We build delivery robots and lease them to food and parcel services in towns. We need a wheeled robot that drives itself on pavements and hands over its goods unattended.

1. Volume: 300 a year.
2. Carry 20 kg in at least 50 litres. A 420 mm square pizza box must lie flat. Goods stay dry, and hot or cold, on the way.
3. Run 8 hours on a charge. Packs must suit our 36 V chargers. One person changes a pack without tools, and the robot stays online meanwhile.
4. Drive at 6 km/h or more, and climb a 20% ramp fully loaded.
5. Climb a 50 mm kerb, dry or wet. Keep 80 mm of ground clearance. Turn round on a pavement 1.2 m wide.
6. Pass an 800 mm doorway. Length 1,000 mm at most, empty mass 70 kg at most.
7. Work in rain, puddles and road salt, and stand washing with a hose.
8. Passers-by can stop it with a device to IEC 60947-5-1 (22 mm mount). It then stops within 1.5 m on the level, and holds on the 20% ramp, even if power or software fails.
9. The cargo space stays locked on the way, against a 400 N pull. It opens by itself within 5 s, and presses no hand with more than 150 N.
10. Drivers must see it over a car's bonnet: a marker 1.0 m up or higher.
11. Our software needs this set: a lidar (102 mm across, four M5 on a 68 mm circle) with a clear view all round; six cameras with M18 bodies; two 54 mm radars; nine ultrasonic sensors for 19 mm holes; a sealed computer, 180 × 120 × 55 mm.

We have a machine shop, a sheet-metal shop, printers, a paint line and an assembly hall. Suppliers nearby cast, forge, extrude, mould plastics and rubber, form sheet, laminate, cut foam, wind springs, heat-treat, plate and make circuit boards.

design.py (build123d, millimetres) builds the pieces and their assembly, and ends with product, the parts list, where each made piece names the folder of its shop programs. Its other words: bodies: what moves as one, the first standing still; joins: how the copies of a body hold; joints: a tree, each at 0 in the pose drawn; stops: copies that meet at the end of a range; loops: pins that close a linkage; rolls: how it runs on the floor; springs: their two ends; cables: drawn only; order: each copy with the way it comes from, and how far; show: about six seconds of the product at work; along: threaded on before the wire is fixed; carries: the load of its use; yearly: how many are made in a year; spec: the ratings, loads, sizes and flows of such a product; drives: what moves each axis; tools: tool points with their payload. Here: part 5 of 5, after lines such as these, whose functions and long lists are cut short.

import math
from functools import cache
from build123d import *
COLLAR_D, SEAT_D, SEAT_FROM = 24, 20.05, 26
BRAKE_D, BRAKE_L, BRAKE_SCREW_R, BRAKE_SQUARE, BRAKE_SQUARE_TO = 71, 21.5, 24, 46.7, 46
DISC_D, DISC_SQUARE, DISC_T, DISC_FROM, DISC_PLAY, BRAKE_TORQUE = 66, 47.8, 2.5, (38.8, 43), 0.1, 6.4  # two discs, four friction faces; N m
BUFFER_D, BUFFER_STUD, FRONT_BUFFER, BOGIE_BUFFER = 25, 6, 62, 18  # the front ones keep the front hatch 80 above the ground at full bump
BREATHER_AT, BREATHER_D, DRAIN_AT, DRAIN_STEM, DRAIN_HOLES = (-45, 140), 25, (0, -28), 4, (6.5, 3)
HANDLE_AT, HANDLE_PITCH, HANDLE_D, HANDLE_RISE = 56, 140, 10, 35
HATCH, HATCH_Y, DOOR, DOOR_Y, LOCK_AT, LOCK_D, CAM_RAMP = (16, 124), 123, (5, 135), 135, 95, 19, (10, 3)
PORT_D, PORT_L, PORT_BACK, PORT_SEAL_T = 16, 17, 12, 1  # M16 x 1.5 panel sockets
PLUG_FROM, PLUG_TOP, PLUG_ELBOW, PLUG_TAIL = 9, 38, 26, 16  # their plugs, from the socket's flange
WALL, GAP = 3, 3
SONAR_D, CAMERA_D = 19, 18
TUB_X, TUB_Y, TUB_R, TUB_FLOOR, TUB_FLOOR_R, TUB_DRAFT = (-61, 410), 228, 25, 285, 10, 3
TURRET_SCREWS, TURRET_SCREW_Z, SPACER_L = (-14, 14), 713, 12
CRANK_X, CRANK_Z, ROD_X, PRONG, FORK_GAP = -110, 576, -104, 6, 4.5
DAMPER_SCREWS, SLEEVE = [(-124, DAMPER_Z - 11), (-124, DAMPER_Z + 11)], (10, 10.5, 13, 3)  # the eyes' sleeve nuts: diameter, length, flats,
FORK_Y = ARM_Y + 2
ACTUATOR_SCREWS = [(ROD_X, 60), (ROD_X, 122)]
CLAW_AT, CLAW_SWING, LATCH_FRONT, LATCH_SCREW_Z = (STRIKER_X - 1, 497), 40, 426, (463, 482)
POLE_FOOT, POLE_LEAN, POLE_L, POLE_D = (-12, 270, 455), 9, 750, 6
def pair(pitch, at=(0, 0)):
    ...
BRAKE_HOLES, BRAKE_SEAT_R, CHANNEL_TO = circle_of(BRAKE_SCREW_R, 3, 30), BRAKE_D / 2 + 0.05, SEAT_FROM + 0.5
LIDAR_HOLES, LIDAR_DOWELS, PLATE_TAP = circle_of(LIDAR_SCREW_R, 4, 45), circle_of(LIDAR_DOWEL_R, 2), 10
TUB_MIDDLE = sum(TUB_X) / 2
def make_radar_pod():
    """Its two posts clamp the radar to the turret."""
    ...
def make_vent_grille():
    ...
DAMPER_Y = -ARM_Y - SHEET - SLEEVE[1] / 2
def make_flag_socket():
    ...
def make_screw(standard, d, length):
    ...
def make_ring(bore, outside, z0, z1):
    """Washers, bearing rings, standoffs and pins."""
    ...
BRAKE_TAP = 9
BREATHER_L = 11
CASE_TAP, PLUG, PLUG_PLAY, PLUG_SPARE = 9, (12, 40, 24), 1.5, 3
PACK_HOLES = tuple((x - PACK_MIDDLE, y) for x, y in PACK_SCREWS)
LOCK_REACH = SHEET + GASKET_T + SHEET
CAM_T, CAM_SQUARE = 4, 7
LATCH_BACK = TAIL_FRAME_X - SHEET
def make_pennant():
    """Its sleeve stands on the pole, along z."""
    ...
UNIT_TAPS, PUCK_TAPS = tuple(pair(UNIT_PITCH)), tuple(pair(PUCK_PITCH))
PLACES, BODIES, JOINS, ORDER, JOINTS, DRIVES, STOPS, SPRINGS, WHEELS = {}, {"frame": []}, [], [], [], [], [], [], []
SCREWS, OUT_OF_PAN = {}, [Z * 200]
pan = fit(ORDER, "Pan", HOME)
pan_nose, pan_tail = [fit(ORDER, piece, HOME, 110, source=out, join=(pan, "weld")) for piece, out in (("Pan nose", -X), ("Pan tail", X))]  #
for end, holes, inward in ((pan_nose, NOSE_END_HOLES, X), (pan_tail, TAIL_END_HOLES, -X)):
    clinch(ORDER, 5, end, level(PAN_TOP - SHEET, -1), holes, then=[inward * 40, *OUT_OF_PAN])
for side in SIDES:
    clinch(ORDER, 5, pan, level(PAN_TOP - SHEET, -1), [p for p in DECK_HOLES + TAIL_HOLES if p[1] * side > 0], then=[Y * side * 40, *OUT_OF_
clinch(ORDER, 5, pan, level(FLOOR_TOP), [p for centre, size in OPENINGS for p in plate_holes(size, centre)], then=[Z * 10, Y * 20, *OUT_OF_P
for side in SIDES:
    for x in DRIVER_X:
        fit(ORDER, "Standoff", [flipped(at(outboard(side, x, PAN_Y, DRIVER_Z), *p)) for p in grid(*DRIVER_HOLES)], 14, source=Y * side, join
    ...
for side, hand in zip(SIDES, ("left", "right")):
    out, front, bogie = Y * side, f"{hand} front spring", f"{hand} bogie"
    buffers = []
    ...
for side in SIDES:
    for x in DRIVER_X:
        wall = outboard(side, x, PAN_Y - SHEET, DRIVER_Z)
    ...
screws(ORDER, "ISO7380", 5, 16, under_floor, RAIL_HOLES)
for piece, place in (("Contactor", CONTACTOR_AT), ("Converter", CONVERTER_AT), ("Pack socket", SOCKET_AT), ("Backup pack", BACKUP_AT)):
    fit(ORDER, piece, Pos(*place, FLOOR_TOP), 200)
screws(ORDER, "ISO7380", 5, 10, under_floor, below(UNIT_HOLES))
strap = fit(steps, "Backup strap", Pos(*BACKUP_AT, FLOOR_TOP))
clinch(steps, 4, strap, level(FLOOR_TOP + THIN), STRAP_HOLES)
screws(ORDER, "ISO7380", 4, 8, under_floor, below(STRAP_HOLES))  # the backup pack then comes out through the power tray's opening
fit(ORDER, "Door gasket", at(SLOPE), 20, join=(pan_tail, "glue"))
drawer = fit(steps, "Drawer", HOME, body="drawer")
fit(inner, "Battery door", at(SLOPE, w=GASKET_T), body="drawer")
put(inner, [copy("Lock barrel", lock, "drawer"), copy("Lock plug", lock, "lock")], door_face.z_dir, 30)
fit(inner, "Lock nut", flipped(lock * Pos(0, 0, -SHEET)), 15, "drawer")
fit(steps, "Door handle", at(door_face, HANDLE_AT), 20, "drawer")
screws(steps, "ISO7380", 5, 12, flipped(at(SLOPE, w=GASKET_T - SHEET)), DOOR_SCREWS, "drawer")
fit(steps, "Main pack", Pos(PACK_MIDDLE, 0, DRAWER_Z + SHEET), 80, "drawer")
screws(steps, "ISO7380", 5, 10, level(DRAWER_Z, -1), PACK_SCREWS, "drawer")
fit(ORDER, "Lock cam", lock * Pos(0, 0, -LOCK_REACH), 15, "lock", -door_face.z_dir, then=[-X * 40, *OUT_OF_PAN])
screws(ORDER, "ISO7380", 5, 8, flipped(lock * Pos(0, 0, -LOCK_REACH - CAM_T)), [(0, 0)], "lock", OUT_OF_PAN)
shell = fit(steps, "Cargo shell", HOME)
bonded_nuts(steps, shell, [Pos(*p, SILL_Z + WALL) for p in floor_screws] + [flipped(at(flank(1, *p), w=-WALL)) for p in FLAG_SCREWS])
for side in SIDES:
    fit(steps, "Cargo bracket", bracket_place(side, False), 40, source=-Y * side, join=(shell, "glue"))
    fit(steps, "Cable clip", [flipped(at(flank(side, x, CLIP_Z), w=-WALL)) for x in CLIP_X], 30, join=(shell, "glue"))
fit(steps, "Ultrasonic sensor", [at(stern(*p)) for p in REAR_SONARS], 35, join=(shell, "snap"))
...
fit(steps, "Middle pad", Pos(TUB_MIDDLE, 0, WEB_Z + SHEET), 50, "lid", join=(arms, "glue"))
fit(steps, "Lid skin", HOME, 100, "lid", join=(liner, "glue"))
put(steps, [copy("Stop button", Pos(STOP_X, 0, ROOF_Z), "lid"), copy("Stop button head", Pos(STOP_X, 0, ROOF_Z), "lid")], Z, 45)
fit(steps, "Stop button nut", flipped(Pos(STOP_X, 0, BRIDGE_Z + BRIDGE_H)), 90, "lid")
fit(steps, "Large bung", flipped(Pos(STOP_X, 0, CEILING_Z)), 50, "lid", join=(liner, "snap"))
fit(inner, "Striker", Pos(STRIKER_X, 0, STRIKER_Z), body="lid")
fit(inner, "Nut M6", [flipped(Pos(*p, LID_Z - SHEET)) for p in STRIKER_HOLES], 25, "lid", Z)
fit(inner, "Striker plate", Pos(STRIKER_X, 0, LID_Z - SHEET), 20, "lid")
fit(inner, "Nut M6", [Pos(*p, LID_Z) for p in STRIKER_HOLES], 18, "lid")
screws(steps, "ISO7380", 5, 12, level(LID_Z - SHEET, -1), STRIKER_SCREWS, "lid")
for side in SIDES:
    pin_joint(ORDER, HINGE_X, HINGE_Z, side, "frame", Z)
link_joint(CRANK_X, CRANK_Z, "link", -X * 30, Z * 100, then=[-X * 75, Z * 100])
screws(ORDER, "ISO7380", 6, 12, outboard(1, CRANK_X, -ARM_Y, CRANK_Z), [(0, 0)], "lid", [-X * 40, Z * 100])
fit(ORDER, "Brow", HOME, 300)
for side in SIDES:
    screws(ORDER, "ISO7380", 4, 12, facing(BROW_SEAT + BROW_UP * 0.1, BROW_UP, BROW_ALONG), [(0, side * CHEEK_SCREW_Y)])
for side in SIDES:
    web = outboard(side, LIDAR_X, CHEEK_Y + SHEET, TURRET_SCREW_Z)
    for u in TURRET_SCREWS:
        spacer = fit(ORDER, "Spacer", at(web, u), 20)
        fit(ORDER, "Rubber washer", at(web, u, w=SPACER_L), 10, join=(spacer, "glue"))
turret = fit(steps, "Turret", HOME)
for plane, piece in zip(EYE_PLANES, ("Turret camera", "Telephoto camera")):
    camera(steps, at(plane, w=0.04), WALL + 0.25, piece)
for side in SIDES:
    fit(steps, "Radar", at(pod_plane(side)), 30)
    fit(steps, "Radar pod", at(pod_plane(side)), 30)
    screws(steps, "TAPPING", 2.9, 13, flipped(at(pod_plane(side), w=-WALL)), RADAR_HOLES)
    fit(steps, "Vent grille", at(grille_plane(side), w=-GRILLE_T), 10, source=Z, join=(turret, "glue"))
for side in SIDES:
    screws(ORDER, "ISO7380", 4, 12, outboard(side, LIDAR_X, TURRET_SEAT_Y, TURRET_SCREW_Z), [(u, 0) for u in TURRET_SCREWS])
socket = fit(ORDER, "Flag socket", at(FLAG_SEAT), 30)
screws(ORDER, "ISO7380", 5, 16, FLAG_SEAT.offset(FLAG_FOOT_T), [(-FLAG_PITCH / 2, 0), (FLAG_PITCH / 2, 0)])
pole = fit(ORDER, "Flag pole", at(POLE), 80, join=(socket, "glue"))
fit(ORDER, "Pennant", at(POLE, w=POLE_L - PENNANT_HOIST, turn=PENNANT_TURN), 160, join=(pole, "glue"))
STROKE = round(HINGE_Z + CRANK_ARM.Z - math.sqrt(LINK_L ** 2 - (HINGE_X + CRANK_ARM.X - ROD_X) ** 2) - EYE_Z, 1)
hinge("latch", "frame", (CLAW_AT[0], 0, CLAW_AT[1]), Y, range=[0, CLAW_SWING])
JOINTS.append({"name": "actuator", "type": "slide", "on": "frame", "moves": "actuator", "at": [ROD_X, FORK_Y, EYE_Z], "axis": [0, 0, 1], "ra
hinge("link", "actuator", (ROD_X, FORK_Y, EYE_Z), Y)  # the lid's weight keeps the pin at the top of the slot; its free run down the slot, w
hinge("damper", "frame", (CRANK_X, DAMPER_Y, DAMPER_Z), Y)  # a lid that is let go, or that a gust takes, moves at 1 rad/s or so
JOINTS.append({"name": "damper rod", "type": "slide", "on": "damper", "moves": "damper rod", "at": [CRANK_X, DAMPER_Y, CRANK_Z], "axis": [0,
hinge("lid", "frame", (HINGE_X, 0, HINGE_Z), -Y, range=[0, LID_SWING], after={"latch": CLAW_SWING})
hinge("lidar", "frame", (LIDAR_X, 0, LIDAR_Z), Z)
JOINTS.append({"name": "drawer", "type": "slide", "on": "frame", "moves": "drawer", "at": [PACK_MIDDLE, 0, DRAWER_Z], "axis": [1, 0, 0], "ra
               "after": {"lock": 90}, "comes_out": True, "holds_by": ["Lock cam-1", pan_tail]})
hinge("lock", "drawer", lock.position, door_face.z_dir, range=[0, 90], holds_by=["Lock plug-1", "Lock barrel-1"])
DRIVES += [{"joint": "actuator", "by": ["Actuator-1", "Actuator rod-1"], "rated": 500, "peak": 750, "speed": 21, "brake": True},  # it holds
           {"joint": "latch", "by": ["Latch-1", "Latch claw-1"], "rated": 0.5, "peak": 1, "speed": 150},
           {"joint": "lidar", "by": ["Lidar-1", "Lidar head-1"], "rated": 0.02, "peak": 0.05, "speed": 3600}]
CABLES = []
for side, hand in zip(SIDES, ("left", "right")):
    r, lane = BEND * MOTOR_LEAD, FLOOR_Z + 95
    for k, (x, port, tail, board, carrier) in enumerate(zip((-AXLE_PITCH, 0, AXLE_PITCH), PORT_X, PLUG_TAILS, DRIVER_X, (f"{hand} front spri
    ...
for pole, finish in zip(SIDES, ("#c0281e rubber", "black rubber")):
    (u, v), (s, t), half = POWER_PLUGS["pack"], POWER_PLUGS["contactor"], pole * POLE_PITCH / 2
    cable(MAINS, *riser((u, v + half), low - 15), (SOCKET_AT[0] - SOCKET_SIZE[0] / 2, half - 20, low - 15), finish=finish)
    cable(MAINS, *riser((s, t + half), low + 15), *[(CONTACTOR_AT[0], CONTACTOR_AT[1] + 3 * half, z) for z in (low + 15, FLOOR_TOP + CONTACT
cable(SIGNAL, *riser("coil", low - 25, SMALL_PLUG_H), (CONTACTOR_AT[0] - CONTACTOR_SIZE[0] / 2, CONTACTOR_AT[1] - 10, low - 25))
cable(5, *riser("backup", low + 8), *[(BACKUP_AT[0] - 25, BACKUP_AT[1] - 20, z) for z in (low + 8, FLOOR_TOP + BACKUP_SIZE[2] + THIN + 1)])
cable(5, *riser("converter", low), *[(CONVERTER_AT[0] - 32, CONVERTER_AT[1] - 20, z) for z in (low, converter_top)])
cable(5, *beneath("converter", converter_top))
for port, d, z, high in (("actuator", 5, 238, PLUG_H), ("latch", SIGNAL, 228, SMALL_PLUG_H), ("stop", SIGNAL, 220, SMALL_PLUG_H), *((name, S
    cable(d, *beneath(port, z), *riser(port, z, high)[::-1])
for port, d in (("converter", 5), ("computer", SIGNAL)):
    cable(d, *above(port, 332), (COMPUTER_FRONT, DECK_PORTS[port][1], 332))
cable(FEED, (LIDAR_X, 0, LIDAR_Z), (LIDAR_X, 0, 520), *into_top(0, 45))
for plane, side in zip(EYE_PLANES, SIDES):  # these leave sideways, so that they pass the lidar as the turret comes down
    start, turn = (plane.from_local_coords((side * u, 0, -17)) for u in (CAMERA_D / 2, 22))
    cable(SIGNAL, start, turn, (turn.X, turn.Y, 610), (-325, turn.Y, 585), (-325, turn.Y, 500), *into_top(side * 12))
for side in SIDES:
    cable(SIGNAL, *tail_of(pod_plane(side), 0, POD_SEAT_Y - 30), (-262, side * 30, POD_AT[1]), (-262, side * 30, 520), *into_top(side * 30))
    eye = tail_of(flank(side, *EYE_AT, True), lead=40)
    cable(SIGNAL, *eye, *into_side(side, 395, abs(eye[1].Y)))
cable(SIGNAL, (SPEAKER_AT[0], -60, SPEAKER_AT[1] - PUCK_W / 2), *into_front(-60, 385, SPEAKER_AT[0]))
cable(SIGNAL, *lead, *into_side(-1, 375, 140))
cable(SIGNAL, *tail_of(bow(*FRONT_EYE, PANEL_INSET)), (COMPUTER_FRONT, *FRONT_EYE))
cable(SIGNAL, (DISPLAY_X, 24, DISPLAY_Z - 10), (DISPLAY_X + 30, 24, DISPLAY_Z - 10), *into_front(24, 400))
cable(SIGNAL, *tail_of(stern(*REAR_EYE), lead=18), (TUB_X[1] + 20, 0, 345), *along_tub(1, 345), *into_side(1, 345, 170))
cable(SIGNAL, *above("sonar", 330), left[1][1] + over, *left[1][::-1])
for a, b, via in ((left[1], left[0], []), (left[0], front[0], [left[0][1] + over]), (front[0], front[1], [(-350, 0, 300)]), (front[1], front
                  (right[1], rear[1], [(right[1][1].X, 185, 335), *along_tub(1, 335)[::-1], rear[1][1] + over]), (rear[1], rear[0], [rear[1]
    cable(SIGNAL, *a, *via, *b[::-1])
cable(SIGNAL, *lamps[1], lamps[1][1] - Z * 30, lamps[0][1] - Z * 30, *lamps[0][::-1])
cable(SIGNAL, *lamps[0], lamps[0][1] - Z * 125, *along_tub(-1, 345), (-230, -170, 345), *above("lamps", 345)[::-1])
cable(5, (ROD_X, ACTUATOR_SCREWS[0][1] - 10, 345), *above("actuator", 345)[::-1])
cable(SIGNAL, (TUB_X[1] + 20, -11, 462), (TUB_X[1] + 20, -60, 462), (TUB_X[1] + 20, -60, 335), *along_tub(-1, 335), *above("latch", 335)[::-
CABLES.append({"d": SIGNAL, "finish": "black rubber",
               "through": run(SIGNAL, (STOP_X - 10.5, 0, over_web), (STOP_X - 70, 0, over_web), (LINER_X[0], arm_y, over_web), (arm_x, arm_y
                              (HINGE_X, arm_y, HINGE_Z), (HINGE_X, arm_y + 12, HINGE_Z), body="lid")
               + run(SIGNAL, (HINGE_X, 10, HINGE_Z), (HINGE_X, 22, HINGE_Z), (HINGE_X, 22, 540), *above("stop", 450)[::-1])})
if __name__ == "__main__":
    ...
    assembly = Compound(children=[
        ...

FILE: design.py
        *[place * make_radar_pod() for place in PLACES["Radar pod"]],  # Radar pod
        *[place * make_screw("TAPPING", 2.9, 13) for place in PLACES["Tapping screw 2.9x13"]],  # Tapping screw 2.9x13
        *[place * make_vent_grille() for place in PLACES["Vent grille"]],  # Vent grille
        *[place * make_flag_socket() for place in PLACES["Flag socket"]],  # Flag socket
        *[place * make_ring(0, POLE_D, 0, POLE_L) for place in PLACES["Flag pole"]],  # Flag pole
        *[place * make_pennant() for place in PLACES["Pennant"]],  # Pennant
    ])


def made(material, finish, *names):
    return {name: {"folder": name.lower().replace(" ", "_"), "material": material, "finish": finish} for name in names}


def bought(name, finish, material, grams, **more):
    return {"bought": name, "finish": finish, "material": material, "grams": grams, **more}


def thread(d, pitch, start, end, male=False):
    return {"male": male, "d": d, "pitch": pitch, "from": list(start), "to": list(end)}


def taps(holes, d, depth=CASE_TAP):
    return [thread(d, {4: 0.7, 5: 0.8}[d], (*p, 0), (*p, depth)) for p in holes]


WHITE, DARK, BLACK, ALLOY, SHEET_ALLOY = "#eef0f4 paint", "#45474d paint", "#1d1e21 paint", "aluminium 6061-T6", "aluminium 5052-H32"
BEARING, STATOR = "BEARING 6203", "frameless outer-rotor BLDC stator, 27 slots, 125 x 23, 36 V 250 W, 1.2 N m/A"
LIDAR, BUTTON = "64-beam lidar with its spindle motor, 12 V 10 W", "emergency stop button 22 mm, 2 NC, twist to release, IP67"
BRAKE = f"spring-applied twin-disc brake {BRAKE_D} x {BRAKE_L}, {BRAKE_TORQUE} N m, 36 V, 20 W to lift and 1.5 W to hold"
ACTUATOR = "worm-driven linear actuator 12 V 30 W, 500 N, IP66, with a 750 N overload clutch, a pulse sensor and end switches set to an 89 mm stroke"
DAMPER = "hydraulic damper 15 x 100 stroke with eye ends, 200 N at 50 mm/s both ways, relief at 600 N"
LATCH = "servo-turned self-locking claw latch 12 V 4 W, holds 1500 N, with closed-lid switch and key release"
LOCK = "key-locking quarter-turn wing latch 19 mm with detent"
SOCKET_THREAD, PLUG_THREAD = [thread(PORT_D, 1.5, (0, 0, 0), (0, 0, PORT_L), True)], [thread(PORT_D, 1.5, (0, 0, PLUG_FROM), (0, 0, PORT_L + 0.5))]
CAMERA_THREAD, STUD_THREAD = [thread(CAMERA_D, 1, (0, 0, 0), (0, 0, -22), True)], [thread(6, 1, (0, 0, 0), (0, 0, BUFFER_STUD), True)]

product = {
    "name": "Six-wheeled sidewalk delivery robot",
    "yearly": 300,
    "pieces": {
        **made("ASA", WHITE, "Cargo shell", "Nose shell", "Brow", "Lid skin", "Lid liner", "Turret", "Radar pod"),
        **made("ASA", "#b9bcc2 plastic", "Tub", "Tub rim"),
        **made("PA12", WHITE, "Flag socket"),
        **made("ASA", "#45474d plastic", "Bogie cover", "Left spring cover", "Right spring cover", "Left window", "Right window", "Side strip", "Wheel cap"),
        **made("acrylic", "#17181b plastic", "Vent grille"),
        **made("acrylic", "smoked black clear", "Front panel"),
        **made("rubber NR", "#3b3d43 rubber", "Tyre"),
        **made("foam", "black foam", "Tub pad", "Side pad", "End pad", "Lid pad", "Middle pad", "Deck gasket", "Tray gasket", "Belly gasket"),  # the gaskets are closed-cell
        **made("aluminium A356", DARK, "Hub shell", "Hub cover"),
        **made("alloy steel 42CrMo4", "zinc steel", "Axle"),
        **made("alloy steel 42CrMo4", BLACK, "Front leaf"),
        **made("spring steel", BLACK, "Bogie leaf", "Helper leaf"),
        **made("mild steel S235", BLACK, "Nut plate", "Rebound hook", "Rebound catch", "Clamp plate"),
        **made("stainless steel 420", "stainless steel", "Pivot pin"),
        **made("stainless steel 303", "stainless steel", "Lid pin", "Link pin"),
        **made("stainless steel 304", "stainless steel", "Striker", "Striker plate"),
        **made(ALLOY, "black anodised aluminium", "Axle clamp", "Spring block", "Pivot block", "Rocker", "Lidar plate", "Hinge fork", "Link"),
        **made(ALLOY, "aluminium", "Stator carrier"),
        **made(SHEET_ALLOY, BLACK, "Pan", "Pan nose", "Pan tail", "Power tray", "Belly plate", "Battery door", "Bulkhead", "Doubler", "Sill bracket"),
        **made(SHEET_ALLOY, "aluminium", "Deck", "Tail frame", "Left mast cheek", "Right mast cheek", "Cargo bracket", "Nose bracket", "Drawer", "Backup strap", "Lid bracket", "Damper bracket", "Button bridge"),
        **made("acetal (POM)", "black plastic", "Rail"),
        **made("FR4", "green", "Hall board", "Wheel controller", "Power board"),
        # Machine screws go in with threadlocker, those through the bay's walls with sealant, and the standoffs are blind; none of this is drawn
        **{name: {"bought": f"{standard} {'' if standard == 'TAPPING' else 'M'}{d}x{length}", "finish": "blackened steel"} for name, (standard, d, length) in SCREWS.items()},
        "Clinch nut M4": {"bought": "CLINCH M4"},
        "Clinch nut M5": {"bought": "CLINCH M5"},
        "Standoff": {"bought": "STANDOFF M3x8"},
        "Washer M5": bought("spacer washer 5.3x10x2", "zinc steel", "mild steel S235", 0.9),
        "Nut M6": {"bought": "ISO4032 M6"},
        "Dowel": {"bought": "ISO2338 4x12"},
        "Long dowel": {"bought": "ISO2338 4x16"},
        "Short dowel": {"bought": "ISO2338 3x8"},
        "E-clip": {"bought": "DIN6799 6"},
        "O-ring": {"bought": "ORING 136x2"},
        "Bearing inner ring": {"bought": BEARING},
        "Bearing outer ring": {"bought": BEARING},
        "Motor socket": bought("IP67 keyed panel socket M16x1.5, 3 poles of 15 A and 8 of 2 A, with its pigtail", "black plastic", "PA6-GF30", 25, threads=SOCKET_THREAD),
        "Motor plug": bought("IP67 keyed angled cable plug M16x1.5, 3 poles of 15 A and 8 of 2 A", "black plastic", "PA6-GF30", 18, threads=PLUG_THREAD),
        "Deck socket": bought("IP67 keyed panel socket M16x1.5, 4 poles of 15 A, with its pigtail", "black plastic", "PA6-GF30", 18, threads=SOCKET_THREAD),
        "Deck plug": bought("IP67 keyed cable plug M16x1.5, 4 poles of 15 A", "black plastic", "PA6-GF30", 14, threads=PLUG_THREAD),
        "Socket nut": bought("locknut M16x1.5", "black plastic", "PA6", 1, threads=[thread(PORT_D, 1.5, (0, 0, 0), (0, 0, 4))]),
        "Breather": bought("IP67 membrane breather M25x1.5 that bursts open at 70 mbar", "black plastic", "PA6", 9, threads=[thread(BREATHER_D, 1.5, (0, 0, 0), (0, 0, -BREATHER_L), True)]),
        "Breather nut": bought("locknut M25x1.5", "black plastic", "PA6", 2, threads=[thread(BREATHER_D, 1.5, (0, 0, 0), (0, 0, 5))]),
        "Breather seal": bought("sealing washer 25x31x1.2", "black rubber", "rubber EPDM", 0.4),
        "Drain valve": bought("umbrella valve 20 mm", "black rubber", "silicone", 0.5),
        "Bung": bought("blanking grommet 19 mm", "#d9dbdf rubber", "rubber EPDM", 1.8),
        "Large bung": bought("blanking grommet 44 mm", "#d9dbdf rubber", "rubber EPDM", 7),
        "Door gasket": bought("hollow EPDM D-profile 8x10, 25 N/m at 25%, vulcanised to a frame", "black rubber", "rubber EPDM", 24),
        "Door handle": bought("bow handle 10 mm, 140 centres, tapped M5", "black anodised aluminium", ALLOY, 40, threads=taps(pair(HANDLE_PITCH), 5)),
        "Wave washer": bought("wave spring washer 17.3x23x0.3, 2 high, 120 N at 0.8", "blackened steel", "spring steel", 0.5, flexible=True),  # drawn solid at its fitted height
        "Socket seal": bought("sealing washer 16x20x1.2", "black rubber", "rubber EPDM", 0.2),
        "Key": bought("parallel key DIN 6885 A 6x6x10", "steel", "steel C45", 2.5),
        "Shim": bought("shim ring DIN 988 20x28x1", "stainless steel", "stainless steel 304", 2),
        "Retaining ring": bought("retaining ring DIN 471 20x1.2", "stainless steel", "stainless spring steel 301", 1.3, flexible=True),
        "Shaft seal": bought("radial shaft seal 17x30x7 NBR", "black rubber", "rubber NBR", 7),
        "Pivot bush": bought("polymer flanged bush 20x23x16.5", "#4a4a4a plastic", "acetal (POM)", 3),
        "Lid bush": bought("polymer flanged bush 8x10x4", "#4a4a4a plastic", "acetal (POM)", 0.3),
        "Front bump stop": bought("rubber buffer 25x62, 80 Shore A, M6x6 stud", "black rubber", "rubber NR", 44, threads=STUD_THREAD),
        "Bogie bump stop": bought("rubber buffer 25x18, M6x6 stud", "black rubber", "rubber NR", 18, threads=STUD_THREAD),
        "Rebound pad": bought("self-adhesive rubber buffer pad 20x36x5, 70 Shore A", "black rubber", "rubber NR", 4),
        "Bonded nut": bought("bonding fastener, M5 collar on a 20 mm base", "stainless steel", "stainless steel 316", 4, threads=[thread(5, 0.8, (0, 0, 0), (0, 0, 6))]),
        "Rubber washer": bought("self-adhesive EPDM washer 4.3x14x2.2", "black rubber", "rubber EPDM", 0.4),
        "Axle grommet": bought("sealing grommet 5.5x8x8", "black rubber", "rubber EPDM", 0.5),
        "Slot grommet": bought("oval grommet sleeve 8x13.5x7", "black rubber", "rubber EPDM", 0.3),
        "Cable clip": bought("self-adhesive cable mount 25x25 with its tie", "black plastic", "PA6", 2),
        "Eye bush": bought("polymer sleeve bush 8x10x4", "#4a4a4a plastic", "acetal (POM)", 0.2),
        "Thermal pad": bought("self-adhesive thermal gap pad 76x18x6", "#7fa6c8 rubber", "silicone", 20),
        "Lid seal": bought("hollow EPDM bulb seal 12x18, 15 N/m at 11%, vulcanised to a frame", "#b39ad0 rubber", "rubber EPDM", 150),
        "Stator core": bought(STATOR, "#6f7d45 paint", "electrical steel M270-35A", 780),
        "Stator winding": bought(STATOR, "copper", "copper", 370),
        "Magnet ring": bought("frameless outer-rotor magnet ring, 30 NdFeB poles, 140 x 26", "steel", "mild steel S235", 550),
        "Brake": bought(BRAKE, "zinc steel", "mild steel S235", 385, threads=[thread(4, 0.7, (*p, SEAT_FROM), (*p, SEAT_FROM + BRAKE_TAP)) for p in BRAKE_HOLES]),
        "Brake disc": bought(BRAKE, "#5a4a3a plastic", "bakelite", 8),
        "Main pack": bought("Li-ion battery pack 36 V 28 Ah with BMS protection, fuse, thermistor and carrying strap", "#2b2e33 plastic", "PC-ABS V0", 6600, threads=taps(PACK_HOLES, 5)),
        "Backup pack": bought("Li-ion backup battery 25.2 V 2.5 Ah with BMS protection, fuse, charger, thermistor and hold-up timer", "#2c5aa0 plastic", "PC-ABS V0", 380),
        "Pack socket": bought("blind-mate battery socket 60 V 60 A, its contacts floating 1.5 mm", "black plastic", "PBT-GF30 V0", 110, threads=taps(UNIT_TAPS, 5)),
        "Contactor": bought("sealed DC contactor 60 V 80 A, 12 V 3 W coil", "black plastic", "PBT-GF30 V0", 190, threads=taps(UNIT_TAPS, 5)),
        "Converter": bought("DC-DC converter 18-48 V to 12 V 150 W", "aluminium", "aluminium A380", 290, threads=taps(UNIT_TAPS, 5)),
        "Computer": bought("sealed computer 12 V 35 W with Ethernet switch, LTE, Wi-Fi, GNSS, IMU and CAN", "black anodised aluminium", ALLOY, 1500),
        "Antenna": bought("GNSS, LTE and Wi-Fi puck antenna", "black plastic", "ASA", 60, threads=taps(PUCK_TAPS, 4)),
        "Speaker": bought("sealed speaker 8 ohm 3 W", "black plastic", "ABS", 70, threads=taps(PUCK_TAPS, 4)),
        "Headlight display": bought("LED matrix headlight 12 V 6 W", "black plastic", "PC", 260, threads=taps(DISPLAY_HOLES, 4)),
        "Tail lamp": bought("LED tail lamp 12 V 0.5 W in a 25 mm rubber grommet", "#b3141b plastic", "rubber EPDM", 22),
        "Ultrasonic sensor": bought("ultrasonic sensor 12 V 0.2 W in a rubber sleeve, 19 mm", "#26272b rubber", "rubber EPDM", 14),
        "Fisheye camera": bought("fisheye camera 12 V 1.5 W, M18x1 body, IP67", "#0c0c0e plastic", ALLOY, 22, threads=CAMERA_THREAD),
        "Turret camera": bought("fisheye camera 12 V 1.5 W, M18x1 body with side-exit lead, IP67", "#0c0c0e plastic", ALLOY, 22, threads=CAMERA_THREAD),
        "Telephoto camera": bought("telephoto camera 12 V 1.5 W, M18x1 body with side-exit lead, IP67", "#0c0c0e plastic", ALLOY, 24, threads=CAMERA_THREAD),
        "Camera nut": bought("panel nut M18x1", "black plastic", "PA6", 1, threads=[thread(CAMERA_D, 1, (0, 0, 0), (0, 0, 3))]),
        "Radar": bought("77 GHz radar module 12 V 2 W", "black plastic", "PBT-GF30", 45),
        "Lidar": bought(LIDAR, "#7d828a paint", ALLOY, 450, threads=taps(LIDAR_HOLES, 5, CASE_TAP + 1)),
        "Lidar head": bought(LIDAR, "#0a0a0c plastic", "PC", 250),
        "Stop button": bought(BUTTON, "#d5dad8 plastic", "PA6", 45, threads=[thread(22, 1, (0, 0, 0), (0, 0, -12), True)]),
        "Stop button head": bought(BUTTON, "#d8141f plastic", "PA6", 20),
        "Stop button nut": bought("panel nut M22x1", "black plastic", "PA6", 2, threads=[thread(22, 1, (0, 0, 0), (0, 0, 5))]),
        "Actuator": bought(ACTUATOR, "aluminium", ALLOY, 760, threads=taps([(0, y - FORK_Y) for _, y in ACTUATOR_SCREWS], 5, CASE_TAP + 1)),
        "Actuator rod": bought(ACTUATOR, "stainless steel", "stainless steel 304", 120),
        "Damper": bought(DAMPER, "black paint", "mild steel S235", 110),
        "Damper rod": bought(DAMPER, "chrome", "steel C45", 55),
        "Sleeve nut": bought("hex-head sleeve nut M6, shank 10x10.5", "stainless steel", "stainless steel 303", 7, threads=[thread(6, 1, (0, 0, 0), (0, 0, SLEEVE[1] + SLEEVE[3]))]),
        "Link spacer": bought("spacer sleeve 8.2x14x14", "#4a4a4a plastic", "acetal (POM)", 2),
        "Latch": bought(LATCH, "black plastic", "PA6-GF30", 120, threads=[thread(5, 0.8, (LATCH_BACK - CLAW_AT[0], 0, z - CLAW_AT[1]), (LATCH_BACK - CLAW_AT[0] - CASE_TAP - 1, 0, z - CLAW_AT[1])) for z in LATCH_SCREW_Z]),
        "Latch claw": bought(LATCH, "zinc steel", "steel C45", 15),
        "Lock barrel": bought(LOCK, "black paint", "zinc", 18, threads=[thread(LOCK_D, 1, (0, 0, 0), (0, 0, 0.2 - LOCK_REACH), True)]),
        "Lock plug": bought(LOCK, "black paint", "zinc", 25, threads=[thread(5, 0.8, (0, 0, 0.2 - LOCK_REACH - CAM_T), (0, 0, 11 - LOCK_REACH - CAM_T))]),
        "Lock nut": bought("cam lock nut M19x1", "zinc steel", "mild steel S235", 3, threads=[thread(LOCK_D, 1, (0, 0, 0), (0, 0, 3))]),
        "Lock cam": bought("cam 4 mm with a 3 mm ramp for a 19 mm cam lock, 7 mm square", "zinc steel", "mild steel S235", 18),
        "Spacer": bought("hex spacer M4x12, male and female", "stainless steel", "stainless steel 303", 3.5, threads=[thread(4, 0.7, (0, 0, 0), (0, 0, -6), True), thread(4, 0.7, (0, 0, SPACER_L), (0, 0, SPACER_L - 8))]),
        "Flag pole": bought("glass-fibre flag rod 6 x 750", "#8b949c plastic", "PA6-GF30", 40),
        "Pennant": bought("safety pennant with sewn sleeve", "#ee2231 fabric", "fabric", 8),
    },
    "bodies": BODIES,
    "joins": JOINS,
    "joints": JOINTS,
    "stops": STOPS,
    "springs": SPRINGS,
    "loops": [{"between": ["link", "lid"], "at": [CRANK_X, FORK_Y, CRANK_Z], "axis": [0, 1, 0]}, {"between": ["damper rod", "lid"], "at": [CRANK_X, DAMPER_Y, CRANK_Z], "axis": [0, 1, 0]}],
    "drives": DRIVES,
    "rolls": {"along": [-1, 0, 0], "wheels": WHEELS},
    "tools": [{"on": "Tub-1", "at": [TUB_MIDDLE, 0, TUB_FLOOR + WALL], "payload_kg": 20}],
    "carries": [{"on": ["Tub-1"], "newtons": 200}],

    # 36 V pack, 28 Ah, 30 A and 60 A peak: socket, power board, contactor, then six 12 A fuses, each with one cable (supply, CAN and the RUN line) to a wheel controller (7 A at 250 W).
    # The pack is the main switch: its drawer goes in one way only, and the backup pack times out when it stays away.
    # Each wheel controller drives one motor (12.5 A peak) and its brake (0.56 A to lift), and reads its Hall latches and thermistor, by a pigtail, a wall socket and one cable through the hollow axle.
    # 36 V or 25 V, 7.5 A: main or backup pack, through the changeover diodes, to the two 12 V rails.
    # 12 V, 12 A from the converter: the computer, which feeds and reads lidar, cameras, radars, display, speaker and antenna by one cable each.
    # 12 V, 3.5 A on the power board: tail lamps and ultrasonic bus (RS-485) and, only through the stop button, actuator (H-bridge, pulse sensor), latch (servo pulse, lid switch) and contactor coil.
    # Stop button: one contact takes the supply from actuator, latch and contactor coil and shuts off the precharge, with no chip in the way; the other tells the watchdog, which has its own switch in the coil's circuit.
    # RUN is the 12 V behind both of these, 20 mA. On each wheel controller it is the only source of the gate drivers' enable, and holds a switch in series with the brake's coil.
    # So the stop button and the watchdog turn all bridges off and drop all six brakes, whatever the chips do and however high the motors hold their rail; a broken wire does the same at its wheel.
    # With the bridges off the motors feed nothing back (25 V at 8 km/h). A comparator also drops each brake when its supply is under 26 V.
    # Loaded, from 8 km/h, with 0.1 s for the brakes to fall in, it stops in 0.9 m on the level and in 1.8 m down a 20% slope.
    # Lid: the bridge limits the actuator to 2.1 A, or 400 N. The watchdog reads its current and its pulses, and backs the lid off when it asks 40 N more than it has learnt for that place: 80 N at the turret.
    # Seven sockets in the deck and six in the walls part the harness at the bay. Cables of several cores are drawn as one, without the plugs on boards and units and without service loops
    "cables": CABLES,
    "order": ORDER,
    "show": [{"move": {"roll": 700, "lidar": 1440}, "seconds": 2},
             {"move": {"latch": CLAW_SWING}, "seconds": 0.4},
             {"move": {"actuator": STROKE}, "seconds": 1.6},
             {"move": {"actuator": 0}, "seconds": 1.4},
             {"move": {"latch": 0}, "seconds": 0.3},
             {"move": {"roll": 1200, "lidar": 2520}, "seconds": 1.4}],
    "spec": {"grams": 70000, "volts": 36, "run_hours": 8, "size": [890, None, None]},
}
